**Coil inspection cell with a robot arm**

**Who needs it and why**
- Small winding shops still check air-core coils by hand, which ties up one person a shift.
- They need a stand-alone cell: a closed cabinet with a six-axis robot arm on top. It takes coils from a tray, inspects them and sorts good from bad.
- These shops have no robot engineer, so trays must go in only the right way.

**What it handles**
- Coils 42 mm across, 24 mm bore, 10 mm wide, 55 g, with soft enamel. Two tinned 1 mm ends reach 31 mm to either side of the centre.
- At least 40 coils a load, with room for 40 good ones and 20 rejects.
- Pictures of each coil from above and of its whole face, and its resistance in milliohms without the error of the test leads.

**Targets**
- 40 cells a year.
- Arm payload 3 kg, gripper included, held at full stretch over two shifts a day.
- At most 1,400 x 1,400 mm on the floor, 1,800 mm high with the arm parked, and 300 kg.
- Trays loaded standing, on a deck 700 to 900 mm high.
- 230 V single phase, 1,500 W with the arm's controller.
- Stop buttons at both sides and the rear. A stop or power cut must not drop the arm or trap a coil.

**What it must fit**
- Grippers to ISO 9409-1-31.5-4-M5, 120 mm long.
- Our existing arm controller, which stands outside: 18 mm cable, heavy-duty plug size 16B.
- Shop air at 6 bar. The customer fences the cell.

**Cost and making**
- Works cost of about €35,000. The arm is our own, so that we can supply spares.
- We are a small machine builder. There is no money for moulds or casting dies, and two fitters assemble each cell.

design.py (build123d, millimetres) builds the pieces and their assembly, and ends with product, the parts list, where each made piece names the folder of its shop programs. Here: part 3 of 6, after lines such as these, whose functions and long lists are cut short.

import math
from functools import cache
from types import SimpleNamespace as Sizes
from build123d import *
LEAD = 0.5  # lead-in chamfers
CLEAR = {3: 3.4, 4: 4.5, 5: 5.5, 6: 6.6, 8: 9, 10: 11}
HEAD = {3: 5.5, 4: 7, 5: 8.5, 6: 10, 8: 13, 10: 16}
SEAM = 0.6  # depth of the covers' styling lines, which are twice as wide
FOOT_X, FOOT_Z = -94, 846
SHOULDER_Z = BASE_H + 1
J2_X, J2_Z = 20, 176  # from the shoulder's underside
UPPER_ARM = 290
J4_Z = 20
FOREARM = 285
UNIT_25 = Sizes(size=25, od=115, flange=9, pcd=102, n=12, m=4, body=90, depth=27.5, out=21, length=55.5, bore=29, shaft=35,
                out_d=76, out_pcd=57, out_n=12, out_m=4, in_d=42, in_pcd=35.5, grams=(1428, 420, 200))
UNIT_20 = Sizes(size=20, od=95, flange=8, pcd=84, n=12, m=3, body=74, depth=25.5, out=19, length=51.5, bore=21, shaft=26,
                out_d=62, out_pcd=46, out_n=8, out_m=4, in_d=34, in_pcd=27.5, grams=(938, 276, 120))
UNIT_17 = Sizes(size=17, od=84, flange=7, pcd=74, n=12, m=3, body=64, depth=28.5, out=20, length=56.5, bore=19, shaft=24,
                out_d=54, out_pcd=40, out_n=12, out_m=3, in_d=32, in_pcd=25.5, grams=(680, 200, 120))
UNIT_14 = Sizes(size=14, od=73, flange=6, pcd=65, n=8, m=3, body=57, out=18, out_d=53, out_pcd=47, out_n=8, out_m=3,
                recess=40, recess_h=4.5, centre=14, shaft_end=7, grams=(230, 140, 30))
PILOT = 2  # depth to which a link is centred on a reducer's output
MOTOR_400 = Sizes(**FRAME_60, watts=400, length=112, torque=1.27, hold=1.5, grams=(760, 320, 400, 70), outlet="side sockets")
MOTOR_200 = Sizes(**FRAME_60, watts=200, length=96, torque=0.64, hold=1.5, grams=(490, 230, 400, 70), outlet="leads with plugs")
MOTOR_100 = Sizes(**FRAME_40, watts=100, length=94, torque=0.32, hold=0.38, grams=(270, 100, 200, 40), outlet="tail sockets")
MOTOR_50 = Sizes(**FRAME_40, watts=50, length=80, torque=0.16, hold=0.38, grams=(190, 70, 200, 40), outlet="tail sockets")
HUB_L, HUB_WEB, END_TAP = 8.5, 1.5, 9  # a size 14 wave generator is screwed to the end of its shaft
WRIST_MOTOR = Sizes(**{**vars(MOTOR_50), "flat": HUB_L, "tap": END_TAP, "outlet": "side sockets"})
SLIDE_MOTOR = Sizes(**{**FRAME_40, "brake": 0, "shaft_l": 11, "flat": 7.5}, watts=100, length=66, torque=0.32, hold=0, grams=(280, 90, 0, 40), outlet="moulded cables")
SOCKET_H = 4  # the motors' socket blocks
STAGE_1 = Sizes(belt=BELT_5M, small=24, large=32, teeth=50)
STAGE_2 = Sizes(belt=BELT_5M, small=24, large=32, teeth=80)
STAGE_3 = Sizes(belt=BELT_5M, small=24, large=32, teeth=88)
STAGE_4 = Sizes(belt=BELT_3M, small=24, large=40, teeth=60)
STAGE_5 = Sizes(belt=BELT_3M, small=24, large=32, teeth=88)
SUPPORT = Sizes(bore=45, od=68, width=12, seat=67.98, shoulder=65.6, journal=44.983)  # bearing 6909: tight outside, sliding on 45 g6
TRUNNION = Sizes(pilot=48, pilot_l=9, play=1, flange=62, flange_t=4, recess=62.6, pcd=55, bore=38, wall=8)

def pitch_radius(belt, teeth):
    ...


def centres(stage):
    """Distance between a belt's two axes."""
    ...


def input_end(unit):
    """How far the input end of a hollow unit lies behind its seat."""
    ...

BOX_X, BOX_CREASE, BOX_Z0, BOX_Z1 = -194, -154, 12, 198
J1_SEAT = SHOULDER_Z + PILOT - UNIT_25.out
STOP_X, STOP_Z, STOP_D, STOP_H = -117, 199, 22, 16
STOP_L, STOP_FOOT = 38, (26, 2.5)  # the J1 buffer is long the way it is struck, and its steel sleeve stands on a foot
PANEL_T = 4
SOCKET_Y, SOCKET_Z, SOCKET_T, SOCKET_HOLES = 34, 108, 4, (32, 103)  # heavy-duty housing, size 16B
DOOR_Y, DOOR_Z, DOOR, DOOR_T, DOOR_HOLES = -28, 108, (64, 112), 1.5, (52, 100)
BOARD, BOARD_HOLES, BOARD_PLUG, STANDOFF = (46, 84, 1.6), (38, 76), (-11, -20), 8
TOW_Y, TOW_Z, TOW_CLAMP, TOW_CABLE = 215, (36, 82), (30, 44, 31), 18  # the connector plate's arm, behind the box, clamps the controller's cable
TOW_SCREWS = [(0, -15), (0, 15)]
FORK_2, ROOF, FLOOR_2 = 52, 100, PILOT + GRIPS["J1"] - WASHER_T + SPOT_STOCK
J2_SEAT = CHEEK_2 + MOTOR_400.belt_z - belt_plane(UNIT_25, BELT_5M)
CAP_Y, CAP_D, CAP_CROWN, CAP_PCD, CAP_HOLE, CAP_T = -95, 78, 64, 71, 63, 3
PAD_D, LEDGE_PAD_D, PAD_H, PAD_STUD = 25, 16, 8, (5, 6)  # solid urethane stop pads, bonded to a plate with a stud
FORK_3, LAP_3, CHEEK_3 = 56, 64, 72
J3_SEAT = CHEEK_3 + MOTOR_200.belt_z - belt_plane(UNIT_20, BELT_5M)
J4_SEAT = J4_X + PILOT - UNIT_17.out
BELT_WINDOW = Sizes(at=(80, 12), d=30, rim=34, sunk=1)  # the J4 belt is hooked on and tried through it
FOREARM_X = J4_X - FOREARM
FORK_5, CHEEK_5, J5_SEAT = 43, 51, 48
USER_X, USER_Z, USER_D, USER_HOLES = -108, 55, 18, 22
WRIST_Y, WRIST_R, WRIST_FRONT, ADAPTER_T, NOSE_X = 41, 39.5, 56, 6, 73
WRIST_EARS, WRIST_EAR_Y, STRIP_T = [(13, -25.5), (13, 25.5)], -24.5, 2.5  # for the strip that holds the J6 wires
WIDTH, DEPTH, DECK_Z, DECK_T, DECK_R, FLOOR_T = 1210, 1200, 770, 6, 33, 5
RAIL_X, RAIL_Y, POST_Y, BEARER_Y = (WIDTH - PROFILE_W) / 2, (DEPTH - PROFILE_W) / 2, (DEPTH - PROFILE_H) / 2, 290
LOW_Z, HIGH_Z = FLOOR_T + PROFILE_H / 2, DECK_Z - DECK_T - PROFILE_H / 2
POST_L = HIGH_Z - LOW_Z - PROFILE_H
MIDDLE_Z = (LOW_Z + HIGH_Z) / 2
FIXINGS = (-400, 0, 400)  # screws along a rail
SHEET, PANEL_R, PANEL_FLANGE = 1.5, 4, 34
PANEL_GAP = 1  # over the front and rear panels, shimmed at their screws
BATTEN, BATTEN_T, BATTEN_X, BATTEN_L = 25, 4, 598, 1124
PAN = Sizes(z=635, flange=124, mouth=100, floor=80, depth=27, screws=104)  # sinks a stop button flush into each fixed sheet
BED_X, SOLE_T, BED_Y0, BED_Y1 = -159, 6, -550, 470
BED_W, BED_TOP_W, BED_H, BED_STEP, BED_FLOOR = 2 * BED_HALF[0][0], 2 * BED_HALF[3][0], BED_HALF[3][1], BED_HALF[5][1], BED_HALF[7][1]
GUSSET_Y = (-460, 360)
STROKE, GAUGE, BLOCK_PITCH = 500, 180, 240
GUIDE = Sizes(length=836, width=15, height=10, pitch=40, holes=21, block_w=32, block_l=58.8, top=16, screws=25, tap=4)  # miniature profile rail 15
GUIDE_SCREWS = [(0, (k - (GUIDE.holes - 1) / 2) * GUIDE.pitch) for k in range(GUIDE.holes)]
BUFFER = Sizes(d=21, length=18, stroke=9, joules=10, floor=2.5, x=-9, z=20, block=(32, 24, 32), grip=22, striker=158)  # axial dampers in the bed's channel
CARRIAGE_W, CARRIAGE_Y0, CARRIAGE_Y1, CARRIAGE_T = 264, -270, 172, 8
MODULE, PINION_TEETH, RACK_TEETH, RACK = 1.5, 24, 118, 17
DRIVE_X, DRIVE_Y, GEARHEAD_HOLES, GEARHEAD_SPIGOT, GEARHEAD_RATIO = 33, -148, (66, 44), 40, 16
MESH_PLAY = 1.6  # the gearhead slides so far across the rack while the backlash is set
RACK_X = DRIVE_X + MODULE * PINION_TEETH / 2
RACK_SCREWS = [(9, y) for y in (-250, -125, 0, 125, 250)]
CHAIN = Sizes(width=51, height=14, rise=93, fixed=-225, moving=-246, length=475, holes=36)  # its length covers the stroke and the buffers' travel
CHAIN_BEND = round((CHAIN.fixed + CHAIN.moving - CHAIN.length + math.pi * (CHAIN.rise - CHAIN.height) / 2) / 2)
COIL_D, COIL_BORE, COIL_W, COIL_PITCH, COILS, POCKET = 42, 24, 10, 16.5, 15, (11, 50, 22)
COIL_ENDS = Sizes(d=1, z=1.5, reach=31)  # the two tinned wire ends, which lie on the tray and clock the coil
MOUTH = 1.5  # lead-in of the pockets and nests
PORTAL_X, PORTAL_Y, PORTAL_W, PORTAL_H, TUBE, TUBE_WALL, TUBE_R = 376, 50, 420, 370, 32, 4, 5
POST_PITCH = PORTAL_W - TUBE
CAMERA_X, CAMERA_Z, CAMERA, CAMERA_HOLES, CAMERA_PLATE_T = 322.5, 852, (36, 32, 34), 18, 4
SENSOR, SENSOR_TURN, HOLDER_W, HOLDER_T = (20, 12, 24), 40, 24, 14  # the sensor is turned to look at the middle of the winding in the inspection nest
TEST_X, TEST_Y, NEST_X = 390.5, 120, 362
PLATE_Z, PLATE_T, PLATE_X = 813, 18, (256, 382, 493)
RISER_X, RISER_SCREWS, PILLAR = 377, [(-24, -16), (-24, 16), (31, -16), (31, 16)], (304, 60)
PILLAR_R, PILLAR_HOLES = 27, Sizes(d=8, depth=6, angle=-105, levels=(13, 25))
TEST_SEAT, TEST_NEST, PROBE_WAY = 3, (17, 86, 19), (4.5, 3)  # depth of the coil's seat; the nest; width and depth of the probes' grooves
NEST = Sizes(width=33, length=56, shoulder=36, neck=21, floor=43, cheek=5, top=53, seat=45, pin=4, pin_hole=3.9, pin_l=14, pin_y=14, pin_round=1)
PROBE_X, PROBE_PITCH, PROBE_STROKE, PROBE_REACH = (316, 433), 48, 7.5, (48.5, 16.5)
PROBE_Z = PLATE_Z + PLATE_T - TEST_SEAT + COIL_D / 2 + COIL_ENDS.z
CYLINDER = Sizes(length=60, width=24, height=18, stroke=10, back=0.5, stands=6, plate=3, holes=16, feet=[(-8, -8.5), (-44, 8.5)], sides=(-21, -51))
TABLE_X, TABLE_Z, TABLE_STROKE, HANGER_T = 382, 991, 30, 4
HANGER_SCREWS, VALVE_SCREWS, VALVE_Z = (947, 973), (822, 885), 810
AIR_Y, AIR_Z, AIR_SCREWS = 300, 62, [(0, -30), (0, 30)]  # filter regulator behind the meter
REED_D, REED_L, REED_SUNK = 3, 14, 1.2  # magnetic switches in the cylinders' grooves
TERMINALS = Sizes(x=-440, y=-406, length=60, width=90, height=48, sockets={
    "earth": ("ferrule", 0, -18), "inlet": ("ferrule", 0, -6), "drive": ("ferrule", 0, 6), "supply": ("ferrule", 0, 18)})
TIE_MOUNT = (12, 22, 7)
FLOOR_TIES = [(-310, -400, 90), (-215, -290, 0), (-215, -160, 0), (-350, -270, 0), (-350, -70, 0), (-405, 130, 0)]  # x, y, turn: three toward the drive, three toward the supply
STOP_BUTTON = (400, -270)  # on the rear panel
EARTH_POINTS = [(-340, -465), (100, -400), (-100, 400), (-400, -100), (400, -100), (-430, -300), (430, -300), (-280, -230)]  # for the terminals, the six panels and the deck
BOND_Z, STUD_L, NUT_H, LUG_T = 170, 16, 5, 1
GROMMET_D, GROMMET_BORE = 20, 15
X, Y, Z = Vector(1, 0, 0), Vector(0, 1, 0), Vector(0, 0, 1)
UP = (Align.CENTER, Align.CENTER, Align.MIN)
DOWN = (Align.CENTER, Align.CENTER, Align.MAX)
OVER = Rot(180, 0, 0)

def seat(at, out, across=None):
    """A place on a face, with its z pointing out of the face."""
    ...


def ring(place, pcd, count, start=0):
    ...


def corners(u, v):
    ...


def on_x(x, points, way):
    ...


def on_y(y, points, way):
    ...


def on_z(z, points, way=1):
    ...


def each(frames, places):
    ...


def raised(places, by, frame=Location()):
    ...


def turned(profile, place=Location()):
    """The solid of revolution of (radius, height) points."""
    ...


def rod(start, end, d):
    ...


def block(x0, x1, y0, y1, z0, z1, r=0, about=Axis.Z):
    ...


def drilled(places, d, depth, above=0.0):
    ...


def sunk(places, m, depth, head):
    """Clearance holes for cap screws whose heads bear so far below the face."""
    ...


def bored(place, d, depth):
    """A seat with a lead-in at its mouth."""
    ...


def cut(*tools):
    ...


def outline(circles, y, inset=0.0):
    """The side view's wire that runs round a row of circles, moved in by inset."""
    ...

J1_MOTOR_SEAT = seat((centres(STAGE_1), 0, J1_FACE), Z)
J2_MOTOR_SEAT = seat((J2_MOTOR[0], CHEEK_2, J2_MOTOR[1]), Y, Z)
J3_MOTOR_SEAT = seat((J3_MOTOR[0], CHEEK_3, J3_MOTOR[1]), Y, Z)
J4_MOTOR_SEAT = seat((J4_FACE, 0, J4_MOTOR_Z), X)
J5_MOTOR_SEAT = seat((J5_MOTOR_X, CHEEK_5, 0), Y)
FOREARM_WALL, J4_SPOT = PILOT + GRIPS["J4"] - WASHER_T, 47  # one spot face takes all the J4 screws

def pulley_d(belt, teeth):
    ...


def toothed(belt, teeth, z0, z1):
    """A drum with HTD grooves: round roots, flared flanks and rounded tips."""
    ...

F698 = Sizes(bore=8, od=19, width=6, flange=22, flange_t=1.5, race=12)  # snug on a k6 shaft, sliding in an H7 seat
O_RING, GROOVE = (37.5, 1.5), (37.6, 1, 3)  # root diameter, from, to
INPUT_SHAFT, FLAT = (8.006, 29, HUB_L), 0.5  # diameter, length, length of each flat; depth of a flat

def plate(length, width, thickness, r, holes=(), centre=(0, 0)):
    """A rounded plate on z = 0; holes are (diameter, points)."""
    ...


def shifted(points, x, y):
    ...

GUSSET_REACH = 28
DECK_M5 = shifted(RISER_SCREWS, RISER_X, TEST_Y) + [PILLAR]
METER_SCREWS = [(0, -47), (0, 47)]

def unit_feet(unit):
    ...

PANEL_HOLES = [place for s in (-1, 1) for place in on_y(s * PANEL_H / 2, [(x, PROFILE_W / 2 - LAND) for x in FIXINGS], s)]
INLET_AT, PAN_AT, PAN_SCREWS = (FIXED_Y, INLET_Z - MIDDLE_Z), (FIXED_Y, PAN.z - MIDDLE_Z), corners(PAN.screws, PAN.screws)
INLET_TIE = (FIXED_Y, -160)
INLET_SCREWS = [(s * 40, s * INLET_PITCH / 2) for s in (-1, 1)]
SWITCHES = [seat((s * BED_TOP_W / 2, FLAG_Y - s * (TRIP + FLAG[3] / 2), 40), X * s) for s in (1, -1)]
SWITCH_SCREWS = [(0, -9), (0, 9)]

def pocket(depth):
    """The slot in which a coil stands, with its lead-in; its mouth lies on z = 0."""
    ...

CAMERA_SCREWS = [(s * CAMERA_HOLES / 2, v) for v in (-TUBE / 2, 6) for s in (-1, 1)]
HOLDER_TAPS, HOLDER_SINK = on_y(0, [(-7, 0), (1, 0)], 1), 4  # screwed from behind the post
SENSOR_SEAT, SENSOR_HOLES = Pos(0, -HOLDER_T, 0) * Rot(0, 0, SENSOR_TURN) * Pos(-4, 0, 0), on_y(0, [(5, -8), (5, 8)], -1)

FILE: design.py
def make_sensor_holder():
    """A wedge, from the middle of its back."""
    half, slope = HOLDER_W / 2, math.tan(math.radians(SENSOR_TURN))
    with BuildPart() as holder:
        with BuildSketch():
            Polygon((half, 0), (-half, 0), *((x, x * slope - HOLDER_T) for x in (-half, half)), align=None)
            fillet(vertices(), 1)
        extrude(amount=SENSOR[2] / 2, both=True)
        cut(drilled(HOLDER_TAPS + each([SENSOR_SEAT], SENSOR_HOLES), 3, 9))
    return holder.part


def make_fixture_riser():
    return plate(78, 50, PLATE_Z - DECK_Z, 3, [(CLEAR[5], RISER_SCREWS)])


PILLAR_SEATS = [Rot(0, 0, PILLAR_HOLES.angle) * seat((PILLAR_R, 0, z), X) for z in PILLAR_HOLES.levels]


def pillar_blank():
    with BuildPart() as pillar:
        Cylinder(PILLAR_R, PLATE_Z - DECK_Z, align=UP)
        chamfer(pillar.edges().filter_by(GeomType.CIRCLE), 1)
        Hole(CLEAR[5] / 2)
    return pillar.part


def make_fixture_pillar():
    with BuildPart() as pillar:
        add(pillar_blank())
        cut(drilled(PILLAR_SEATS, PILLAR_HOLES.d, PILLAR_HOLES.depth))
    return pillar.part


NEST_PINS = on_x(NEST.neck / 2, [(s * NEST.pin_y, NEST.seat + COIL_D / 2 - math.sqrt((COIL_D + NEST.pin) ** 2 / 4 - NEST.pin_y ** 2)) for s in (-1, 1)], 1)
NEST_PORT, PLATE_Y = (13, 10, 8), 46  # width, height and level of the recess in the nest's front; the plates' half depth
NEST_SCREWS, TEST_NEST_SCREWS, CLIP_AT = [(0, -12), (0, 12)], [(0, -38), (0, 38)], (65, 33)

def make_nest_plate():
    x0, x1 = PLATE_X[0] - TEST_X, PLATE_X[1] - TEST_X - 0.3
    with BuildPart() as part:
        add(block(x0, x1, -100, PLATE_Y, 0, PLATE_T, 8))
        cut(sunk(on_z(PLATE_T, shifted(DECK_M5[:2] + [PILLAR], -TEST_X, -TEST_Y)), 5, PLATE_T, 7)
            + drilled(on_z(PLATE_T, shifted(CYLINDER.feet, PROBE_X[0] - TEST_X, 0)), 3, 9)
            + drilled(on_z(PLATE_T, shifted(NEST_SCREWS, NEST_X - TEST_X, PORTAL_Y - TEST_Y)), CLEAR[4], PLATE_T))
    return part.part


def make_probe_plate():
    with BuildPart() as part:
        add(block(PLATE_X[1] - TEST_X, PLATE_X[2] - TEST_X, -PLATE_Y, PLATE_Y, 0, PLATE_T, 6))
        with BuildSketch(Plane.XY.offset(PLATE_T)):
            SlotOverall(POCKET[1], POCKET[0], rotation=90)
        extrude(amount=-TEST_SEAT, mode=Mode.SUBTRACT)
        cut(sunk(on_z(PLATE_T, shifted(DECK_M5[2:4], -TEST_X, -TEST_Y)), 5, PLATE_T, 7)
            + drilled(on_z(PLATE_T, [(PROBE_X[1] - TEST_X - u, -v) for u, v in CYLINDER.feet] + TEST_NEST_SCREWS + [CLIP_AT]), 3, 9))
    return part.part


def make_inspection_nest():
    (w, h, z), front, back = NEST_PORT, -NEST.length / 2, NEST.neck / 2
    with BuildPart() as nest:
        add([plate(NEST.width, NEST.length, NEST.shoulder, 4), block(-back, back, front, -front, NEST.shoulder, NEST.floor),
             block(back - NEST.cheek, back, front, -front, NEST.floor, NEST.top)])
        chamfer(nest.edges().group_by(Axis.Z)[-1], MOUTH)
        cut(block(-w / 2, w / 2, front, front + 1.5, z - h / 2, z + h / 2, 4, Axis.Y))
        cut(drilled(on_z(0, NEST_SCREWS, -1), 4, 15) + drilled(NEST_PINS, NEST.pin_hole, NEST.cheek))
    return nest.part


def make_test_nest():
    """The coil's ends lie on its top, across the grooves in which the probes meet."""
    top, (w, depth) = TEST_NEST[2], PROBE_WAY
    slot = pocket(top)
    with BuildPart() as nest:
        add(plate(*TEST_NEST, 2))
        cut(Pos(0, 0, top) * slot, [Pos(0, s * PROBE_PITCH / 2, top) * block(-10, 10, -w / 2, w / 2, -depth, 0) for s in (-1, 1)])
        cut(sunk(on_z(top, TEST_NEST_SCREWS), 3, top, 6))
    return nest.part


ROD_SCREWS = [(0, -CYLINDER.holes / 2), (0, CYLINDER.holes / 2)]
PROBE_HOLES = [(PROBE_Z - PLATE_Z - PLATE_T - CYLINDER.height / 2, s * PROBE_PITCH / 2) for s in (-1, 1)]


def make_probe_holder():
    with BuildPart() as holder:
        add(plate(27, PROBE_PITCH + 10, 9, 2, [(3, PROBE_HOLES)], (6.5, 0)))
        cut(sunk(on_z(9, ROD_SCREWS), 3, 9, 4))
    return holder.part


def make_presser_pad():
    with BuildPart() as pad:
        add(plate(20, 26, 9, 2))
        cut(sunk(on_z(9, ROD_SCREWS), 3, 9, 4))
    return pad.part


HANGER_L, HANGER_LEG, HANGER_Y = 157, 55, (-16, TEST_Y - PORTAL_Y + 16)
HANGER_X = PORTAL_X + POST_PITCH / 2 - TUBE / 2
TABLE_SCREWS = [(41, 0), (86, 0)]
HANGER_TIE = (-35, HANGER_Y[1] - 7)  # a cable tie goes through this hole and round the edge


def make_table_hanger():
    """From the inner face of the right post, level with the slide table's top."""
    t = HANGER_T
    with BuildPart() as hanger:
        add(block(-200, 0, *HANGER_Y, -90, t, 2 * t, Axis.Y) & block(-HANGER_L, 0, *HANGER_Y, t - HANGER_LEG, t))
        cut(block(-200, -t, *HANGER_Y, -90, 0, t, Axis.Y))
        cut(drilled(on_x(0, [(0, z - TABLE_Z) for z in HANGER_SCREWS], 1), CLEAR[4], t)
            + drilled(on_z(t, shifted(TABLE_SCREWS, TABLE_X - HANGER_X, TEST_Y - PORTAL_Y) + [HANGER_TIE]), CLEAR[4], t))
    return hanger.part


# ---------------------------------------------------------------- bought parts, to their catalogue sizes

CAP, BUTTON, SUNK, GRUB = "ISO4762", "ISO7380", "ISO10642", "ISO4026"


@cache
def make_screw(kind, m, length):
    r, tip = m / 2, min(0.12 * m, 0.6)
    brim = 0.95 * m if m < 6 else 0.875 * m
    head = {CAP: [(r, 0), (HEAD[m] / 2, 0), (HEAD[m] / 2, 0.9 * m), (0.45 * HEAD[m], m), (0, m)],
            BUTTON: [(r, 0), (brim, 0), (brim, 0.08 * m), (0.9 * brim, 0.22 * m), (0.4 * brim, 0.55 * m), (0, 0.55 * m)],
            SUNK: [(r, -0.62 * m), (1.12 * m, 0), (0, 0)],
            GRUB: [(r, 0), (0, 0)]}[kind]
    with BuildPart() as screw:
        add(turned([(0, -length), (r - tip, -length), (r, tip - length), *head]))
        with BuildSketch(Plane.XY.offset(head[-1][1])):
            RegularPolygon({CAP: 0.4, GRUB: 0.25}.get(kind, 0.3) * m, 6, major_radius=False)
        extrude(amount=-(0.55 if kind == CAP else 0.35) * m, mode=Mode.SUBTRACT)
    return screw.part


def make_dowel(d, length):
    with BuildPart() as pin:
        Cylinder(d / 2, length, align=UP)
        chamfer(pin.edges().filter_by(GeomType.CIRCLE), 0.1 * d)
    return pin.part


def make_nest_pin():
    """From the end in the cheek; the free end is rounded to spare the enamel."""
    with BuildPart() as pin:
        Cylinder(NEST.pin / 2, NEST.pin_l, align=UP)
        chamfer(pin.edges().group_by(Axis.Z)[0], LEAD)
        fillet(pin.edges().group_by(Axis.Z)[-1], NEST.pin_round)
    return pin.part


def make_ring(bore, od, height):
    with BuildPart() as part:
        Cylinder(od / 2, height, align=UP)
        Hole(bore / 2)
    return part.part


def make_hexagon(across, height, bore=0, stud=None):
    with BuildPart() as part:
        with BuildSketch():
            RegularPolygon(across / 2, 6, major_radius=False, rotation=30)
        extrude(amount=height)
        if bore:
            Hole(bore / 2)
        if stud:
            Cylinder(stud[0] / 2, stud[1], align=DOWN)
    return part.part


def make_flanged_ring():
    with BuildPart() as part:
        add([make_ring(F698.race + 0.4, F698.od, F698.width), Pos(0, 0, F698.width - F698.flange_t) * make_ring(F698.race + 0.4, F698.flange, F698.flange_t)])
    return part.part


def make_o_ring():
    with BuildPart() as seal:
        Torus(sum(O_RING) / 2, O_RING[1] / 2)
    return seal.part


def make_shaft_seal():
    with BuildPart() as seal:
        add(turned([(4.6, 0), (7, 0), (7, 4), (6.2, 4), (6.2, 1), (5.3, 1), (5.3, 3.7), (4.7, 3.7), (4, 3)]))
    return seal.part


def make_hollow_housing(u):
    top, r = u.out - PILOT - 1, u.body / 2
    with BuildPart() as case:
        add(turned([(u.shaft / 2 + 0.45, -u.depth), (r - 0.8, -u.depth), (r, 0.8 - u.depth), (r, 0), (u.od / 2, 0), (u.od / 2, u.flange), (r, u.flange),
                    (r, top), (u.out_d / 2 + 0.45, top), (u.out_d / 2 + 0.45, 2), (u.shaft / 2 + 0.45, 2)]))
        cut(drilled(ring(Pos(0, 0, u.flange), u.pcd, u.n), u.m + 0.5, u.flange))
    return case.part


def make_hollow_output(u):
    with BuildPart() as disc:
        add(turned([(u.shaft / 2 + 0.45, 2.3), (u.out_d / 2, 2.3), (u.out_d / 2, u.out - 0.5), (u.out_d / 2 - 0.5, u.out), (u.shaft / 2 + 0.45, u.out)]))
        cut(drilled(ring(Pos(0, 0, u.out), u.out_pcd, u.out_n), u.out_m, 1.5 * u.out_m))
    return disc.part


def make_hollow_input(u):
    low = -input_end(u)
    with BuildPart() as shaft:
        add(turned([(u.bore / 2, low), (u.in_d / 2 - 0.5, low), (u.in_d / 2, low + 0.5), (u.in_d / 2, -u.depth - 0.4), (u.shaft / 2, -u.depth - 0.4),
                    (u.shaft / 2, u.out + 1), (u.bore / 2, u.out + 1)]))
        cut(drilled(ring(Pos(0, 0, low) * OVER, u.in_pcd, 6), 3, 4.6))
    return shaft.part


def make_short_housing():
    u = UNIT_14
    with BuildPart() as case:
        add(turned([(u.recess / 2 + 0.5, -u.flange), (u.od / 2 - 0.5, -u.flange), (u.od / 2, 0.5 - u.flange), (u.od / 2, 0), (u.body / 2, 0), (u.body / 2, u.out - 3.5),
                    (u.body / 2 - 0.5, u.out - 3), (u.out_d / 2 + 0.3, u.out - 3), (u.out_d / 2 + 0.3, 8), (18.3, 8), (18.3, u.recess_h - u.flange),
                    (u.recess / 2, u.recess_h - u.flange), (u.recess / 2, 0.5 - u.flange)]))
        cut(drilled(ring(Location(), u.pcd, u.n), 3.5, u.flange))
    return case.part


def make_short_output():
    u = UNIT_14
    with BuildPart() as cup:
        add(turned([(0, 11), (17.3, 11), (17.3, -1), (18, -1), (18, 8.3), (u.out_d / 2, 8.3), (u.out_d / 2, u.out - 0.5), (u.out_d / 2 - 0.5, u.out), (0, u.out)]))
        cut(drilled(ring(Pos(0, 0, u.out), u.out_pcd, u.out_n), u.out_m, 7) + [bored(Pos(0, 0, u.out), u.centre, 3)])
    return cup.part


def flatted(d, z0, z1):
    return rod((0, 0, z0), (0, 0, z1), d) - block(d / 2 - FLAT, d, -d, d, z0, z1)


HUB_SCREW = Pos(0, 0, UNIT_14.shaft_end + HUB_WEB)


def make_wave_generator():
    end = UNIT_14.shaft_end
    with BuildPart() as plug:
        add(turned([(0, end - HUB_L), (5.2, end - HUB_L), (5.2, -0.5), (17, -0.5), (17, 6), (7, 6), (7, end + HUB_WEB), (0, end + HUB_WEB)]))
        cut(flatted(8, end - HUB_L, end), drilled([HUB_SCREW], CLEAR[3], HUB_WEB))
    return plug.part


POWER_SOCKET, ENCODER_SOCKET = 39, 27  # from a motor's tail
GLAND_H, BOOT_L = 8, 8  # the slide motor's cable outlet and its bend guards


def outlets(m):
    """Where a motor's power and its encoder are connected."""
    side, levels = m.frame / 2, (POWER_SOCKET - m.length, ENCODER_SOCKET - m.length)
    return {"side sockets": [seat((side + SOCKET_H, 0, z), X, Y) for z in levels],
            "tail sockets": [seat((x, 0, -m.length), -Z, Y) for x in (9.5, -9.5)],
            "leads with plugs": [seat((side + SOCKET_H / 2, y, levels[1] - 5), -Z, Y) for y in (-4, 4)],
            "moulded cables": [seat((side + GLAND_H / 2, -8 - BOOT_L, z), -Y) for z in levels]}[m.outlet]


def socket_mouths(m):
    """Micro-Fit 2x3 and JST GH 7."""
    power, encoder = outlets(m)
    return [power * block(-5.1, 5.1, -3.6, 3.6, -6, 0), encoder * block(-5.1, 5.1, -2.2, 2.2, -3, 0)]


def motor_section(m, z0, z1):
    relief = HEAD[m.m] / 2 + 0.7
    corner = m.pcd / 2 / math.sqrt(2) - relief
    with BuildPart() as part:
        with BuildSketch(Plane.XY.offset(z0)):
            Rectangle(m.frame, m.frame)
            with PolarLocations(0, 4):
                with Locations((corner + 10, corner + 10)):
                    RectangleRounded(20, 20, relief, mode=Mode.SUBTRACT)
        extrude(amount=z1 - z0)
        if z0 < POWER_SOCKET - m.length < z1 and m.outlet != "tail sockets":
            sealed = m.outlet == "moulded cables"
            add(block(0, m.frame / 2 + (GLAND_H if sealed else SOCKET_H), -8, 8, ENCODER_SOCKET - m.length - 5, POWER_SOCKET - m.length + 6))
            if sealed:
                add(drilled(outlets(m), GLAND_H - 1, BOOT_L))
            if m.outlet == "side sockets":
                cut(socket_mouths(m))
    return part.part


def make_motor_stator(m):
    tail = m.brake + m.encoder - m.length
    with BuildPart() as case:
        add([motor_section(m, tail, -m.flange), block(-m.frame / 2, m.frame / 2, -m.frame / 2, m.frame / 2, -m.flange, 0, m.frame / 12),
             turned([(0, 0), (m.spigot / 2, 0), (m.spigot / 2, 2), (m.spigot / 2 - 0.5, 2.5), (0, 2.5)])])
        cut(drilled(ring(Location(), m.pcd, 4, 45), CLEAR[m.m], m.flange) + [rod((0, 0, tail), (0, 0, 3), m.shaft + 0.1)], rod((0, 0, tail + 3), (0, 0, -8), m.rotor + 1))
        if m is SLIDE_MOTOR:  # ribs and joint lines of its case
            cut([block(u - 2, u + 2, y - 1, y + 1, tail + 1, -m.flange - 16) for u in (-7, 7) for y in (-m.frame / 2, m.frame / 2)],
                [block(-m.frame, m.frame, y - SEAM, y + SEAM, z - SEAM, z + SEAM) for z in (-m.flange - 15, tail + 6) for y in (-m.frame / 2, m.frame / 2)])
    return case.part


def make_motor_brake(m):
    tail = m.encoder - m.length
    with BuildPart() as brake:
        add(motor_section(m, tail, tail + m.brake))
        cut(rod((0, 0, tail), (0, 0, 0), m.shaft + 0.6), rod((0, 0, tail + 4), (0, 0, tail + 8), 0.7 * m.frame + 1))
    return brake.part


def make_motor_encoder(m):
    r = m.pcd / 2 - HEAD[m.m] / 2 - 2
    with BuildPart() as encoder:
        add(turned([(0, 0), (r - 3, 0), (r, 3), (r, m.encoder), (r - 2, m.encoder), (r - 2, m.encoder - 7), (0, m.encoder - 7)], Pos(0, 0, -m.length)))
        if m.outlet == "tail sockets":
            cut(socket_mouths(m))
    return encoder.part


def make_motor_rotor(m):
    tail, step = m.encoder - m.length, m.shaft_l - m.flat
    with BuildPart() as rotor:
        add([rod((0, 0, tail - 4), (0, 0, step), m.shaft), flatted(m.shaft, step, m.shaft_l), rod((0, 0, tail + m.brake + 3.2), (0, 0, -8.2), m.rotor),
             rod((0, 0, tail - 5), (0, 0, tail - 4), m.frame / 2)])
        if m.brake:
            add(rod((0, 0, tail + 4.2), (0, 0, tail + 7.8), 0.7 * m.frame))
        if m.tap:
            cut(drilled([Pos(0, 0, m.shaft_l)], 3, m.tap))
    return rotor.part


def make_small_pulley(belt, teeth, bore, hub, hub_d, flanges):
    """The belt's middle lies at z = 0. A set screw along x bears on the shaft's flat, in the hub or, without one, between the teeth."""
    half, d = belt.width / 2 + 0.5, pulley_d(belt, teeth)
    with BuildPart() as pulley:
        add(toothed(belt, teeth, -half, half))
        add([rod((0, 0, s * half), (0, 0, s * (half + 1)), round(d + 4.5)) for s in flanges] + [rod((0, 0, -half - 1 - hub), (0, 0, 0), hub_d)])
        Hole(bore / 2)
        cut(rod((0, 0, grub_level(belt, hub)), (d, 0, grub_level(belt, hub)), 4))
    return pulley.part


def grub_level(belt, hub):
    return -(belt.width + 3 + hub) / 2 if hub > 5 else 0


def belt_point(stage, s, h):
    """The point that lies s along the belt, clockwise from the top of the small pulley, and h outside its pitch line."""
    r1, r2, c = pitch_radius(stage.belt, stage.small), pitch_radius(stage.belt, stage.large), centres(stage)
    a = math.asin((r1 - r2) / c)
    run, wrap = c * math.cos(a), r2 * (math.pi - 2 * a)
    if s < run:
        return Vector((r1 + h) * math.sin(a) + s * math.cos(a), (r1 + h) * math.cos(a) - s * math.sin(a))
    if s < run + wrap:
        t = math.pi / 2 - a - (s - run) / r2
        return Vector(c + (r2 + h) * math.cos(t), (r2 + h) * math.sin(t))
    s -= run + wrap
    if s < run:
        return Vector(c + (r2 + h) * math.sin(a) - s * math.cos(a), -(r2 + h) * math.cos(a) - s * math.sin(a))
    t = a - math.pi / 2 - (s - run) / r1
    return Vector((r1 + h) * math.cos(t), (r1 + h) * math.sin(t))


def make_belt(stage):
    b = stage.belt
    teeth = [[belt_point(stage, (k + 0.5) * b.pitch + u, -b.land - h) for u, h in ((-b.half, 0), (0, b.tooth), (b.half, 0))] for k in range(stage.teeth)]
    inside = Wire([edge for k, tooth in enumerate(teeth) for edge in (Edge.make_line(teeth[k - 1][2], tooth[0]), Edge.make_three_point_arc(*tooth))])
    back = Rot(-90, 0, 0) * outline([(0, 0, pitch_radius(b, stage.small)), (centres(stage), 0, pitch_radius(b, stage.large))], 0, -b.back)
    with BuildPart() as belt:
        add(Pos(0, 0, -b.width / 2) * Solid.extrude(Face(back, [inside]), Z * b.width))
    return belt.part


def make_heavy_duty_socket():
    """Bulkhead housing 16B with two open levers, a double module for power and two signal modules; its length lies along x."""
    with BuildPart() as socket:
        add([plate(114, 43, SOCKET_T, 4, [(CLEAR[4], corners(*SOCKET_HOLES[::-1]))]), block(-46.5, 46.5, -21.5, 21.5, 4, 25, 4),
             block(-43, 43, -18.5, 18.5, 25, 30, 3), block(-39, 39, -17, 17, -8, 0, 2)])
        cut(block(-39, 39, -15.5, 15.5, 18, 30, 2), [block(x - LEAD, x + LEAD, -17, 17, z, z + 2) for x in (0, 18) for z in (-8, 16)])
        for s in (-1, 1):
            hook = [(s * u, z) for u, z in ((22, 16), (32, 13), (48, 24), (55, 36), (50, 45), (35, 51), (19, 49), (19, 41), (31, 41), (31, 31), (22, 26))]
            add([Solid.extrude(Face(Wire.make_polygon([(u, y, z) for u, z in hook])), Y * 2.5) for y in (-24, 21.5)]
                + [block(*sorted((s * 38, s * 46)), -22, 22, 40, 44), *(block(*sorted((s * 44, s * 70)), -10, 10, 40, 44, 3),)])
            add([rod((s * u, y, z), (s * u, y + 2, z), d) for u, z, d in ((29, 20, 8), (48, 31, 5)) for y in (-25.5, 23.5)])  # pivots and rivets
    return socket.part


def make_user_socket():
    with BuildPart() as socket:
        add([plate(30, 30, 3, 3, [(CLEAR[3], corners(USER_HOLES, USER_HOLES))]),
             turned([(0, -12), (8.8, -12), (8.8, 3), (10, 3), (10, 9), (12, 9), (12, 15), (7, 15), (7, 18), (0, 18)])])
        cut(block(-5.1, 5.1, -2.4, 2.4, -12, -7.5))  # JST PH 4
    return socket.part


def make_standoff():
    with BuildPart() as standoff:
        Cylinder(2.1, STANDOFF, align=UP)
        Hole(1.5)
    return standoff.part


def guide_bar(length, play):
    w, n, h = GUIDE.width / 2 + play, 6.3 + play, GUIDE.height
    half = [(w, -play), (w, 0.45 * h), (n, 0.58 * h), (n, 0.68 * h), (w, 0.8 * h), (w, h + play)]
    return Solid.extrude(Face(Wire.make_polygon([(x, -length / 2, z) for x, z in half + [(-x, z) for x, z in reversed(half)]])), Y * length)


def make_guide_rail():
    with BuildPart() as rail:
        add(guide_bar(GUIDE.length, 0))
        cut(sunk(on_z(GUIDE.height, GUIDE_SCREWS), 3, GUIDE.height, 4.5))
    return rail.part


BLOCK_TAPS = on_z(GUIDE.top, corners(GUIDE.screws, GUIDE.screws))


def make_guide_block():
    g = GUIDE
    with BuildPart() as carriage:
        add([block(-g.block_w / 2, g.block_w / 2, -21.7, 21.7, 4, g.top), block(-15.5, 15.5, -g.block_l / 2, g.block_l / 2, 4, g.top - 0.6)])
        cut([guide_bar(g.block_l, 0.05)] + drilled(BLOCK_TAPS, 3, GUIDE.tap))
    return carriage.part


def make_end_buffer():
    with BuildPart() as buffer:
        r, h = BUFFER.d / 2, BUFFER.length
        with BuildSketch(Plane.XZ):
            with BuildLine():
                ThreePointArc((r - 2.5, 0), (r, h / 2), (r - 2.5, h))
                Polyline((r - 2.5, h), (4.8, h), (4.8, BUFFER.floor), (CLEAR[5] / 2, BUFFER.floor), (CLEAR[5] / 2, 0), (r - 2.5, 0))
            make_face()
        revolve(axis=Axis.Z)
    return buffer.part


GUSSET_HOLES = on_z(4, [(GUSSET_REACH, 0)]) + on_x(4, [(0, SOLE_T + 14)], 1)


def make_gusset():
    with BuildPart() as gusset:
        with BuildSketch(Plane.XZ):
            Polygon((0, 0), (36, 0), (36, 4), (23, 4), (18, 19), (7, 28), (0, 28), align=None)
        extrude(amount=13, both=True)
        cut(block(4, 40, -10, 10, 4, 30), drilled(GUSSET_HOLES, 7, 4))
    return gusset.part


PRESSURE_ANGLE, BACKLASH = math.radians(20), 0.08
KEY = Sizes(size=4, length=16, floor=3.5)  # DIN 6885 in a 12 mm shaft
PINION_W, PINION_L, PINION_GRUB = 9, 17, 13


def make_rack():
    """Its pitch line is the y axis, with a gap at the origin."""
    p, slope = math.pi * MODULE, math.tan(PRESSURE_ANGLE)
    flanks = [(x, (k + 0.5) * p + s * (p / 4 + x * slope)) for k in range(-RACK_TEETH // 2, RACK_TEETH // 2)
              for s, x in ((-1, 1.25 * MODULE), (-1, -MODULE), (1, -MODULE), (1, 1.25 * MODULE))]
    with BuildPart() as rack:
        add(Solid.extrude(Face(Wire.make_polygon([*flanks, (RACK - MODULE, flanks[-1][1]), (RACK - MODULE, flanks[0][1])])), Z * RACK))
        cut(sunk(on_z(RACK, RACK_SCREWS), 4, RACK, 5))
    return rack.part


def make_pinion():
    pitch_r = MODULE * PINION_TEETH / 2
    base_r = pitch_r * math.cos(PRESSURE_ANGLE)

    def flank(k, s, r):
        a = math.acos(min(base_r / r, 1))
        t = 2 * math.pi * k / PINION_TEETH + s * ((math.pi * MODULE / 2 - BACKLASH) / (2 * pitch_r) + math.tan(PRESSURE_ANGLE) - PRESSURE_ANGLE - math.tan(a) + a)
        return r * math.cos(t), r * math.sin(t)

    root, tip, edges = pitch_r - 1.25 * MODULE, pitch_r + MODULE, []
    for k in range(PINION_TEETH):
        edges += [Edge.make_three_point_arc(*(flank(k, s, r) for r in (base_r, pitch_r, tip))) for s in (-1, 1)]
        edges += [Edge.make_line(flank(k, s, root), flank(k, s, base_r)) for s in (-1, 1)]
        edges += [Edge.make_line(flank(k, -1, tip), flank(k, 1, tip)), Edge.make_line(flank(k, 1, root), flank(k + 1, -1, root))]
    with BuildPart() as pinion:
        add([Solid.extrude(Face(Wire(edges)), Z * PINION_W), rod((0, 0, PINION_W), (0, 0, PINION_L), 26)])
        cut(rod((0, 0, 0), (0, 0, PINION_L), 12), block(0, KEY.floor + KEY.size + 0.3, -KEY.size / 2, KEY.size / 2, 0, PINION_L), rod((0, 0, PINION_GRUB), (14, 0, PINION_GRUB), 5))
    return pinion.part


GEARHEAD_FACE, GEARHEAD_NOSE, PINION_Z = 21, -15, -32.5  # the motor's face, the output face and the pinion's end, from the carriage's top
GEARHEAD_TOP, GEARHEAD_BEARING = 33, 12  # its nose holds a double-row bearing of this width
GEARHEAD_TAPS = ring(Pos(0, 0, GEARHEAD_FACE), SLIDE_MOTOR.pcd, 4, 45)


def make_gearhead_case():
    """The two stages lie between the output bearing and the motor's spigot."""
    r, floor = GEARHEAD_SPIGOT / 2, GEARHEAD_NOSE + GEARHEAD_BEARING
    with BuildPart() as case:
        with BuildSketch():
            RectangleRounded(80, 58, 5)
            with Locations(*corners(*GEARHEAD_HOLES)):
                SlotCenterToCenter(MESH_PLAY, CLEAR[5], mode=Mode.SUBTRACT)
        extrude(amount=9)
        add(turned([(0, GEARHEAD_NOSE), (r - LEAD, GEARHEAD_NOSE), (r, GEARHEAD_NOSE + LEAD), (r, 1), (28.5, 1), (28.5, GEARHEAD_TOP), (0, GEARHEAD_TOP)]))
        cut(block(-20.3, 20.3, -20.3, 20.3, GEARHEAD_FACE, 40, 3.5), drilled(GEARHEAD_TAPS, 3, 8),
            turned([(0, GEARHEAD_NOSE), (6.05, GEARHEAD_NOSE), (6.05, floor), (17, floor), (17, 18), (15, 18), (15, GEARHEAD_FACE), (0, GEARHEAD_FACE)]))
    return case.part


KEY_SEAT = seat((KEY.floor, 0, PINION_Z + PINION_L / 2), X)


def make_key():
    with BuildPart() as key:
        with BuildSketch():
            SlotOverall(KEY.length, KEY.size)
        extrude(amount=KEY.size)
    return key.part


def make_gearhead_output():
    carrier = GEARHEAD_NOSE + GEARHEAD_BEARING + 0.1
    with BuildPart() as shaft:
        add([rod((0, 0, PINION_Z), (0, 0, carrier), 12), rod((0, 0, carrier), (0, 0, GEARHEAD_FACE - SLIDE_MOTOR.shaft_l - 0.3), 33)])
        cut(KEY_SEAT * make_key())
    return shaft.part


def make_gearhead_input():
    """The first sun pinion, which is pressed on the motor's shaft; there is no clamp hub."""
    tip = GEARHEAD_FACE - SLIDE_MOTOR.shaft_l
    with BuildPart() as sun:
        add(rod((0, 0, tip), (0, 0, tip + SLIDE_MOTOR.flat), 14))
        cut(flatted(SLIDE_MOTOR.shaft, tip, GEARHEAD_FACE))
    return sun.part


def make_energy_chain():
    """From the bed's floor; it bends toward -y."""
    c = CHAIN

    def band(inset, y1):
        r0, r1 = c.rise / 2 - c.height + inset, c.rise / 2 - inset
        with BuildSketch(Plane.YZ.offset(1.5 * inset - c.width / 2)) as side:
            with Locations((CHAIN_BEND + 150, c.rise / 2)):
                SlotCenterToCenter(300, 2 * r1)
                SlotCenterToCenter(300, 2 * r0, mode=Mode.SUBTRACT)
        return Solid.extrude(side.sketch.face(), X * (c.width - 3 * inset)) & block(-40, 40, -600, y1, -1, 100)

    with BuildPart() as chain:
        add(band(0, c.fixed))
        cut(band(2, c.fixed + 1), [block(-40, 40, c.moving, 0, c.rise / 2, 100)])
        ends = ((c.fixed, 0), (c.moving, c.rise - c.height))
        cut([block(-22.5, 22.5, y - 20, y, z + 2, z + 20) for y, z in ends]
            + [block(-22.5, 22.5, y, y + 8, z - 1, z + 15) for end, z in ends for y in range(CHAIN_BEND + 4, end - 32, 18)])
        cut([hole for y, z in ends for hole in drilled(on_z(z + 2, [(s * c.holes / 2, y - 10) for s in (-1, 1)]), CLEAR[4], 2)])
    return chain.part


CLAMP_SCREWS = [(s * CHAIN.holes / 2, 0) for s in (-1, 1)]


def make_cable_clamp():
    with BuildPart() as clamp:
        Box(44.5, 12, 12, align=UP)
        cut([rod((0, -7, 5), (0, 7, 5), 8.8)] + sunk(on_z(12, CLAMP_SCREWS), 4, 12, 4))
    return clamp.part


def make_tow_clamp():
    length, _, height = TOW_CLAMP
    with BuildPart() as clamp:
        add(plate(*TOW_CLAMP, 6))
        cut([rod((-length, 0, height / 2), (length, 0, height / 2), TOW_CABLE)] + sunk(on_z(height, TOW_SCREWS), 5, height, 5))
    return clamp.part


def make_wire_clip():
    with BuildPart() as clip:
        add([plate(7, 11, 1, 1, [(CLEAR[3], [(0, 0)])], (0, 1.5)), rod((-3.5, 7, 2), (3.5, 7, 2), 3.9)])
        cut(rod((-4, 7, 2), (4, 7, 2), 2.1))
    return clip.part


def make_coil():
    with BuildPart() as coil:
        Cylinder(COIL_D / 2, COIL_W)
        add(rod((COIL_ENDS.z, -COIL_ENDS.reach, 0), (COIL_ENDS.z, COIL_ENDS.reach, 0), COIL_ENDS.d))
        Hole(COIL_BORE / 2)
    return coil.part


CAMERA_TAPS = on_y(CAMERA[1] / 2, CAMERA_SCREWS[2:], 1)


def make_camera():
    """Looks along z, with a C-mount."""
    w, d, h = CAMERA
    with BuildPart() as camera:
        add(block(-w / 2, w / 2, -d / 2, d / 2, 0.5, h, 2))
        cut(drilled([Pos(0, 0, h)], 25.4, 6) + drilled(CAMERA_TAPS, 4, 6) + drilled(on_y(d / 2, [(0, 22)], 1), 12, 9))
        add(drilled(on_y(d / 2, [(0, 22)], 1), 8, 9))
    return camera.part


def make_lens():
    with BuildPart() as lens:
        add(turned([(0, -4), (12.7, -4), (12.7, 0), (16.5, 0), (16.5, 20), (17.5, 20), (17.5, 44), (15.25, 44), (15.25, 39), (0, 39)]))
    return lens.part


LIGHT_SOCKET = seat((0, 33, 8), Y)


def make_cone_light():
    """A ring of LEDs round the lens, in a reflector cone."""
    with BuildPart() as light:
        add(turned([(14, -4), (15.25, -4), (15.25, 0), (24, 0), (43.5, 45), (42, 45), (27.5, 12), (19, 12), (14, 2)]))
        add(drilled([LIGHT_SOCKET], 8, 10))
    return light.part


SENSOR_SOCKET = seat((0, -SENSOR[1] / 2, -SENSOR[2] / 2 - 2), -Z)


def make_presence_sensor():
    """Looks along x; its side lies on y = 0, and its socket is below."""
    length, width, height = SENSOR
    with BuildPart() as sensor:
        add([block(-length / 2, length / 2, -width, 0, -height / 2, height / 2, 1), *drilled([SENSOR_SOCKET], 8, 3)])
        cut(drilled(SENSOR_HOLES, CLEAR[3], 0, width), block(length / 2 - LEAD, length, 2 - width, -2, -8, 8, 2, Axis.X))
    return sensor.part


CYLINDER_BACK, CYLINDER_OUT = on_z(CYLINDER.height / 2 - REED_SUNK, [(-16, 3.6), (-7, -3.6)])
TABLE_ENDS = on_y(16 - REED_SUNK, [(80, -20), (80 - TABLE_STROKE, -20)], 1)
REED_LEAD = Pos(2 - REED_L / 2, 0, 3)


def make_cylinder_switch():
    """Lies along x, and its lead leaves upward."""
    with BuildPart() as switch:
        add([rod((-REED_L / 2, 0, 0), (REED_L / 2, 0, 0), REED_D), REED_LEAD * block(-2, 2, -0.8, 0.8, -3, 0)])
    return switch.part


def make_cylinder_body():
    """The rod leaves along x from the origin."""
    c = CYLINDER
    with BuildPart() as body:
        add(block(-c.length, 0, -c.width / 2, c.width / 2, -c.height / 2, c.height / 2, 1, Axis.X))
        cut(drilled(on_z(c.height / 2, c.feet), CLEAR[3], c.height) + drilled(on_y(c.width / 2, [(x, 0) for x in c.sides], 1), CLEAR[3], c.width)
            + [turned([(0, 0), (3.03, 0), (3.03, 3), (5, 3), (5, 15), (0, 15)], seat((0, 0, 0), -X))])
        cut([place * rod((-c.length, 0, 0), (c.length, 0, 0), REED_D) for place in (CYLINDER_BACK, CYLINDER_OUT)])
    return body.part


def make_cylinder_rod():
    """Its end plate's face lies on z = 0."""
    c = CYLINDER
    piston = c.back - c.plate - c.stands - c.stroke - 3
    with BuildPart() as part:
        add([block(-8, 8, -c.width / 2, c.width / 2, -c.plate, 0, 2), rod((0, 0, piston), (0, 0, -c.plate), 6), rod((0, 0, piston - 2), (0, 0, piston), 9.94)])
        cut(drilled(on_z(0, ROD_SCREWS), 3, c.plate))
    return part.part


def make_stop_pad(d):
    m, stud = PAD_STUD
    with BuildPart() as pad:
        add(turned([(0, -stud), (m / 2, -stud), (m / 2, 0), (d / 2, 0), (d / 2, 1.5), (d / 2 - 1, PAD_H), (0, PAD_H)]))
    return pad.part


def make_stop_buffer():
    with BuildPart() as buffer:
        Cylinder(STOP_FOOT[0] / 2, STOP_FOOT[1], align=UP)
        with BuildSketch(Plane.XY.offset(STOP_FOOT[1])):
            SlotOverall(STOP_L, STOP_D, rotation=90)
        extrude(amount=STOP_H - STOP_FOOT[1])
        Hole(5.1)
    return buffer.part


def make_probe(reach):
    with BuildPart() as probe:
        add(turned([(0, -12), (1.5, -12), (1.5, -4), (1.55, -3), (1.55, -2), (1.5, -2), (1.5, 0), (1.9, 0), (1.9, 1), (1.5, 1), (1.5, reach - 4), (0.8, reach - 4),
                    (0.8, reach - 1), (1.5, reach - 1), (1.5, reach), (0, reach)]))
    return probe.part


def make_table_body():
    """From the front of the slide table's top."""
    with BuildPart() as body:
        add([block(13, 99, -16, 16, -26, 0, 1, Axis.X), block(13, 99, -4, 4, -31, -26), block(13, 99, -7, 7, -35, -31)])
        cut([block(x, x + 1, -17, -15.4, -27, 1) for x in (19, 29)] + drilled(on_y(-16, [(24.5, z) for z in (-6, -13, -20)], -1), 4, 2))  # end cap and its screws
        cut(drilled(on_z(0, TABLE_SCREWS), 4, 7) + drilled(on_y(-16, [(x, -13) for x, _ in TABLE_SCREWS], -1), 5, 6))
        cut(TABLE_ENDS[0] * rod((-99, 0, 0), (99, 0, 0), REED_D))
    return body.part


PRESSER_AT = (TEST_X - TABLE_X, 0, -40 - CYLINDER.length)
PRESSER_TAPS = on_y(CYLINDER.width / 2, [(PRESSER_AT[0], PRESSER_AT[2] - x) for x in CYLINDER.sides], -1)


def make_table():
    with BuildPart() as table:
        add([block(0, 99, -16, 16, -40, -28), block(0, 13, -16, 16, -28, -1), block(0, 17, CYLINDER.width / 2, 18, -86, -39)])
        cut([block(13, 100, -4.05, 4.05, -31, -20), block(13, 100, -7.05, 7.05, -35.05, -30.95)], drilled(PRESSER_TAPS, 3, 6))
        add(block(42, 69, -20, -16, -39, -29))  # stroke stop and its screws
        cut(drilled(on_y(-20, [(50, -34), (61, -34)], -1), 6, 2))
    return table.part


def make_valve_block():
    with BuildPart() as valves:
        add(block(-46, 0, -20, 20, 0, 87, 2))
        cut(sunk(on_x(-46, [(0, z - VALVE_Z) for z in VALVE_SCREWS], -1), 4, 46, 5))
    return valves.part


def make_meter():
    with BuildPart() as meter:
        add([block(-34, 34, -40, 40, 0, 109, 2), plate(30, 106, 2.5, 3, [(CLEAR[4], METER_SCREWS)]), rod((-40, 0, 65), (-30, 0, 65), 38), rod((-43, 0, 63), (-30, 0, 63), 7)])
    return meter.part


PRESSURE_PORT, PRESSURE_LEAD = seat((-20, 0, AIR_Z), -X), seat((0, -11, 7), -Y)


def make_pressure_switch():
    with BuildPart() as switch:
        add([plate(22, 22, 14, 3), rod((0, 0, -5), (0, 0, 0), 5)])
    return switch.part


def make_air_regulator():
    """Bowl, body, knob and gauge on a foot; the plant's air comes in at the fitting toward +y."""
    with BuildPart() as regulator:
        add([plate(30, 72, 2.5, 3, [(CLEAR[4], AIR_SCREWS)]), turned([(0, 2), (12, 2), (16, 10), (16, 80), (14, 80), (13, 105), (0, 105)]),
             block(-20, 20, -20, 20, 45, 80, 3), rod((0, 0, AIR_Z), (30, 0, AIR_Z), 26), rod((0, 0, AIR_Z), (0, 25, AIR_Z), 13)])
        cut(drilled(on_y(25, [(0, AIR_Z)], 1), 6, 17) + drilled([PRESSURE_PORT], 5, 8))
    return regulator.part


def make_mains_inlet():
    """Inlet, filter and two-pole breaker behind one face plate; the panel lies on z = 0."""
    with BuildPart() as inlet:
        add([Pos(0, 0, -14) * plate(100, 105, 14, 5, [(CLEAR[5], INLET_SCREWS)]), block(-27, 27, -43, 43, 0, 50, 2)])
        cut([block(-14, 14, -34, -14, -14, -2, 3), block(-12, 12, 6, 36, -14, -12, 2)])
    return inlet.part

MOUTHS = {"RJ45": (11.9, 6.9, 13), **{f"pluggable 3.81 {n}": (3.81 * n + 1.2, 11.4, 6) for n in (2, 3, 4, 5, 6, 8, 10)},
          **{f"pluggable 5.08 {n}": (5.08 * n + 0.4, 15.4, 8) for n in (2, 3, 4, 5)}}


def make_control_unit(unit):
    """A vented case on a foot plate."""
    x, y = unit.width / 2, unit.length / 2
    with BuildPart() as case:
        add([block(-x, x, -y, y, 0, unit.height, 2), plate(unit.width, unit.length + 32, SHEET, 2, [(CLEAR[4], unit_feet(unit))])])
        cut([block(s * x - 2, s * x + 2, v - 2, v + 2, 8, unit.height - 6) for s in (-1, 1) for v in range(-60, 61, 12)])
        for plug, u, v in unit.sockets.values():
            if plug in MOUTHS:
                with Locations((u, v, unit.height)):
                    Box(*MOUTHS[plug], align=DOWN, mode=Mode.SUBTRACT)
    return case.part


def make_terminal_block():
    """Four terminals, each with L, N and PE, between end brackets on a 35 mm rail."""
    t = TERMINALS
    with BuildPart() as terminals:
        add([plate(35, t.length + 32, SHEET, 2, [(CLEAR[4], unit_feet(t))]), block(-22, 22, -t.length / 2, t.length / 2, SHEET, 35),
             block(-t.width / 2, t.width / 2, 6 - t.length / 2, t.length / 2 - 6, 8, t.height, 6, Axis.Y)])
        cut([block(-t.width, t.width, y - SEAM, y + SEAM, t.height - 2, t.height) for y in (-12, 0, 12)])
    return terminals.part


def make_tie_mount():
    """A saddle; the cable lies along y."""
    with BuildPart() as mount:
        add(plate(*TIE_MOUNT, 2))
        cut(sunk([Pos(0, 0, TIE_MOUNT[2])], 4, TIE_MOUNT[2], TIE_MOUNT[2] - 3) + [block(-7, 7, 5, 9, 3, 5)])
    return mount.part


def make_shim():
    with BuildPart() as shim:
        add(plate(20, 20, PANEL_GAP, 2, [(6, [(0, 0)])]))
        cut(block(0, 10, -3, 3, 0, PANEL_GAP))
    return shim.part


def make_stop_pan():
    """Its flange lies on z = 0."""
    mouth, floor = PAN.mouth / 2, PAN.floor / 2
    with BuildPart() as pan:
        add([plate(PAN.flange, PAN.flange, SHEET, 10, [(CLEAR[4], PAN_SCREWS)]), turned([(0, -PAN.depth), (floor, -PAN.depth), (mouth, 0), (0, 0)])])
        cut(turned([(0, SHEET - PAN.depth), (floor - 1, SHEET - PAN.depth), (mouth - 1, SHEET), (0, SHEET)]))
        Hole(22.3 / 2)
    return pan.part


def make_earth_stud():
    with BuildPart() as stud:
        add(turned([(0, 0), (6.5, 0), (6.5, 1), (2.2, 1), (2.2, 2), (2.5, 2), (2.5, STUD_L - LEAD), (2, STUD_L), (0, STUD_L)]))
    return stud.part


def make_flange_nut():
    with BuildPart() as nut:
        add([make_hexagon(8, NUT_H, 5), make_ring(5, 11.8, 1)])
    return nut.part


def make_link_socket():
    with BuildPart() as socket:
        add(turned([(0, -15), (8, -15), (8, 0), (10, 0), (10, 4), (6, 4), (6, -5), (4.2, -5), (4.2, 3), (0, 3)]))
    return socket.part


def make_stop_button():
    with BuildPart() as button:
        add([turned([(0, -SHEET - 40), (11, -SHEET - 40), (11, 0), (14.5, 0), (14.5, 9), (10, 9), (10, 16), (20, 18), (20, 25), (14, 30), (0, 31)])])
    return button.part


def make_grommet():
    r, lip = GROMMET_D / 2, GROMMET_D / 2 + 2
    with BuildPart() as grommet:
        add(turned([(GROMMET_BORE / 2, 1.5), (r, 1.5), (lip, 0), (r, 0), (r, -DECK_T), (lip, -DECK_T), (r - 1, -DECK_T - 2), (GROMMET_BORE / 2, -DECK_T - 2)]))
    return grommet.part


def make_window_plug():
    r, rim = BELT_WINDOW.d / 2, BELT_WINDOW.rim / 2
    with BuildPart() as plug:
        add(turned([(0, 0), (r - 1.2, 0), (r - 1.2, -4), (r - 0.4, -4), (r + 0.05, -2), (r, 0), (rim, 0), (rim, BELT_WINDOW.sunk), (0, BELT_WINDOW.sunk)]))
    return plug.part


def make_limit_sensor():
    return plate(12, 26, 6, 1) - sunk(on_z(6, SWITCH_SCREWS), 3, 6, 3)


def make_home_sensor():
    with BuildPart() as sensor:
        add([make_limit_sensor(), block(-10, 11, -4, 4, 0, 18)])
        cut(block(-7, 12, -5, 5, 6, 12))
    return sensor.part


# ---------------------------------------------------------------- places

BED = Pos(BED_X, 0, DECK_Z + SOLE_T)
CARRIAGE = BED * Pos(0, 0, BED_H + GUIDE.top)
GEARHEAD = CARRIAGE * Pos(DRIVE_X, DRIVE_Y, CARRIAGE_T)
SLIDE_ROTOR = GEARHEAD * Pos(0, 0, GEARHEAD_FACE) * OVER
BASE = Pos(FOOT_X, 0, FOOT_Z)
SHOULDER = BASE * Pos(0, 0, SHOULDER_Z)
UPPER = SHOULDER * Pos(J2_X, 0, J2_Z)
ELBOW = UPPER * Pos(0, 0, UPPER_ARM)
WRIST = ELBOW * Pos(FOREARM, 0, J4_Z)


def way(place):
    return place.z_axis.direction


def on_sides(points):
    return each([LEFT], on_z(0, points, -1)) + each([RIGHT], on_z(SHEET, points))


def axis(name, on, moves, unit, ratio, place, motor, motor_seat, turn, stage=None, clock=0):
    """Where the parts of one drive lie; the pulleys are turned so that the belt's teeth sit in their grooves."""
    a = Sizes(name=name, on=on, moves=moves, unit=unit, ratio=ratio, output=place, housing=place * Rot(0, 0, clock),
              motor=motor, plate=motor_seat, stator=motor_seat * Rot(0, 0, turn), rotor=motor_seat, input=place, stage=stage)
    if stage:
        up, run = way(motor_seat), place.position - motor_seat.position
        a.belt = seat(motor_seat.position + up * motor.belt_z, up, run - up * run.dot(up))
        last, far = (belt_point(stage, (k + 0.5) * stage.belt.pitch, 0) for k in (stage.teeth - 1, centres(stage) // stage.belt.pitch + 2))
        a.small = a.belt * seat((0, 0, 0), Z, last)
        a.large = a.belt * seat((centres(stage), 0, 0), Z, far - X * centres(stage))
        a.rotor = a.small * Pos(0, 0, -motor.belt_z)
        a.input = seat(place.position, way(place), a.large.x_axis.direction)
        a.pulley = seat(a.large.position, -way(place), a.large.x_axis.direction) * Pos(0, 0, -1 - stage.belt.width / 2)
    return a


SLIDE = axis("Slide", "carriage", "slide pinion", None, GEARHEAD_RATIO, GEARHEAD, SLIDE_MOTOR, SLIDE_ROTOR, 180)
J1 = axis("J1", "carriage", "shoulder", UNIT_25, 80, BASE * Pos(0, 0, J1_SEAT), MOTOR_400, BASE * J1_MOTOR_SEAT, -90, STAGE_1)
J2 = axis("J2", "shoulder", "upper arm", UNIT_25, 100, UPPER * seat((0, J2_SEAT, 0), -Y), MOTOR_400, SHOULDER * J2_MOTOR_SEAT, -90, STAGE_2)
J3 = axis("J3", "upper arm", "elbow", UNIT_20, 100, ELBOW * seat((0, J3_SEAT, 0), -Y), MOTOR_200, UPPER * J3_MOTOR_SEAT, 180, STAGE_3, 15)
J4 = axis("J4", "elbow", "forearm", UNIT_17, 50, ELBOW * seat((J4_SEAT, 0, J4_Z), X), MOTOR_100, ELBOW * J4_MOTOR_SEAT, 0, STAGE_4, 15)
J5 = axis("J5", "forearm", "wrist", UNIT_14, 80, WRIST * seat((0, J5_SEAT, 0), -Y), MOTOR_50, WRIST * J5_MOTOR_SEAT, 90, STAGE_5)
J6 = axis("J6", "wrist", "flange", UNIT_14, 50, WRIST * seat((WRIST_FRONT, 0, 0), X) * Rot(0, 0, 22.5), WRIST_MOTOR,
          WRIST * seat((WRIST_FRONT - UNIT_14.flange - ADAPTER_T, 0, 0), X) * Rot(0, 0, 22.5), 67.5)

TRUNNIONS = [link * seat((0, -y - TRUNNION.wall, 0), -Y) for link, y in ((UPPER, FORK_2), (ELBOW, FORK_3), (WRIST, FORK_5))]
SUPPORTS = raised(TRUNNIONS, -TRUNNION.pilot_l - TRUNNION.play - SUPPORT.width)
FORKS, SWINGS = (J2.on, J3.on, J5.on), (J2.moves, J3.moves, J5.moves)
PANEL = BASE * seat((BOX_X - PANEL_T, 0, 0), X, Y)
SOCKET = PANEL * Pos(SOCKET_Y, SOCKET_Z) * OVER * Rot(0, 0, 90)
HATCH = PANEL * Pos(DOOR_Y, DOOR_Z, -DOOR_T)
TOW = PANEL * Pos(TOW_Y, SOCKET_Z, PANEL_T)
SLEEVE_1 = SHOULDER * Pos(0, 0, FLOOR_2) * Rot(0, 0, -15)
SLEEVE_4 = WRIST * seat((FOREARM_X + FOREARM_WALL, 0, 0), X) * Rot(0, 0, -15)
CAP_SEAT = UPPER * seat((0, CAP_Y, 0), -Y)
INPUT_CAP = J5.output * Pos(0, 0, -UNIT_14.flange)
INPUT_BEARINGS = [INPUT_CAP * Pos(0, 0, UNIT_14.recess_h - F698.width) * turn for turn in (OVER, Location())]
TIE_STRIP = WRIST * seat((WRIST_EARS[0][0], WRIST_EAR_Y, 0), -Y)
ADAPTER = WRIST * seat((WRIST_FRONT - UNIT_14.flange, 0, 0), X)
TOOL = WRIST * seat((WRIST_FRONT + UNIT_14.out, 0, 0), X)
FOREARM_COVERS = [WRIST * turn * Pos(0, -CHEEK_5, 0) for turn in (Location(), OVER)]

SIDES = (-1, 1)
SIDE_RAILS = [seat((s * RAIL_X, 0, z), Y * -s, X * s) for z in (LOW_Z, HIGH_Z) for s in SIDES]
LOW_RAILS = [seat((0, s * RAIL_Y, LOW_Z), X * s, Y * s) for s in SIDES]
HIGH_RAILS = [seat((0, s * RAIL_Y, HIGH_Z), X * s, Y * s) for s in SIDES]
BEARERS = [seat((0, s * BEARER_Y, HIGH_Z), X, Y) for s in SIDES]
POSTS = on_z(MIDDLE_Z, corners(2 * RAIL_X, 2 * POST_Y))
BATTENS = [seat((s * BATTEN_X, 0, MIDDLE_Z - up * POST_L / 2), Y * s * up, X * -s) for s in SIDES for up in SIDES]
FRONT, REAR = (seat((0, s * DEPTH / 2, MIDDLE_Z - PANEL_GAP / 2), Y * -s, X * -s) for s in SIDES)
LEFT, RIGHT = (seat((x, 0, MIDDLE_Z), X, Y) for x in (-BATTEN_X - SHEET, BATTEN_X))
INLET = LEFT * Pos(*INLET_AT)
PANS = [LEFT * Pos(*PAN_AT) * OVER, RIGHT * Pos(*PAN_AT, SHEET)]
STOPS = [REAR * Pos(*STOP_BUTTON) * OVER, *raised(PANS, SHEET - PAN.depth)]
SHIMS = [seat(place.position, Z, -way(panel)) for panel in (FRONT, REAR) for place in each([panel], PANEL_HOLES[:len(FIXINGS)])]
TIE_MOUNTS = [LEFT * Pos(*INLET_TIE, SHEET)] + [Pos(x, y, FLOOR_T) * Rot(0, 0, turn) for x, y, turn in FLOOR_TIES]
BONDS = {"Front panel-1": seat((100, SHEET - DEPTH / 2, BOND_Z), Y, -Z), "Rear panel-1": seat((-100, DEPTH / 2 - SHEET, BOND_Z), -Y, -Z),
         **{sheet: seat((s * BATTEN_X, y, BOND_Z), X * -s, -Z)
            for sheet, s, (_, y) in zip(("Side panel-1", "Side panel-2", "Inlet panel-1", "Stop panel-1"), 2 * SIDES, EARTH_POINTS[3:])},
         "Deck-1": seat((*EARTH_POINTS[-1], DECK_Z - DECK_T), -Z)}
GUIDES = raised(on_z(BED_H, [(s * GAUGE / 2, 0) for s in SIDES]), 0, BED)
GUSSETS = [seat((BED_X + s * BED_W / 2, y, DECK_Z), Z, X * s) for s in SIDES for y in GUSSET_Y]
RACK_SEAT = BED * Pos(RACK_X, DRIVE_Y, BED_STEP)
SWITCH_SEATS = raised(SWITCHES, 0, BED)
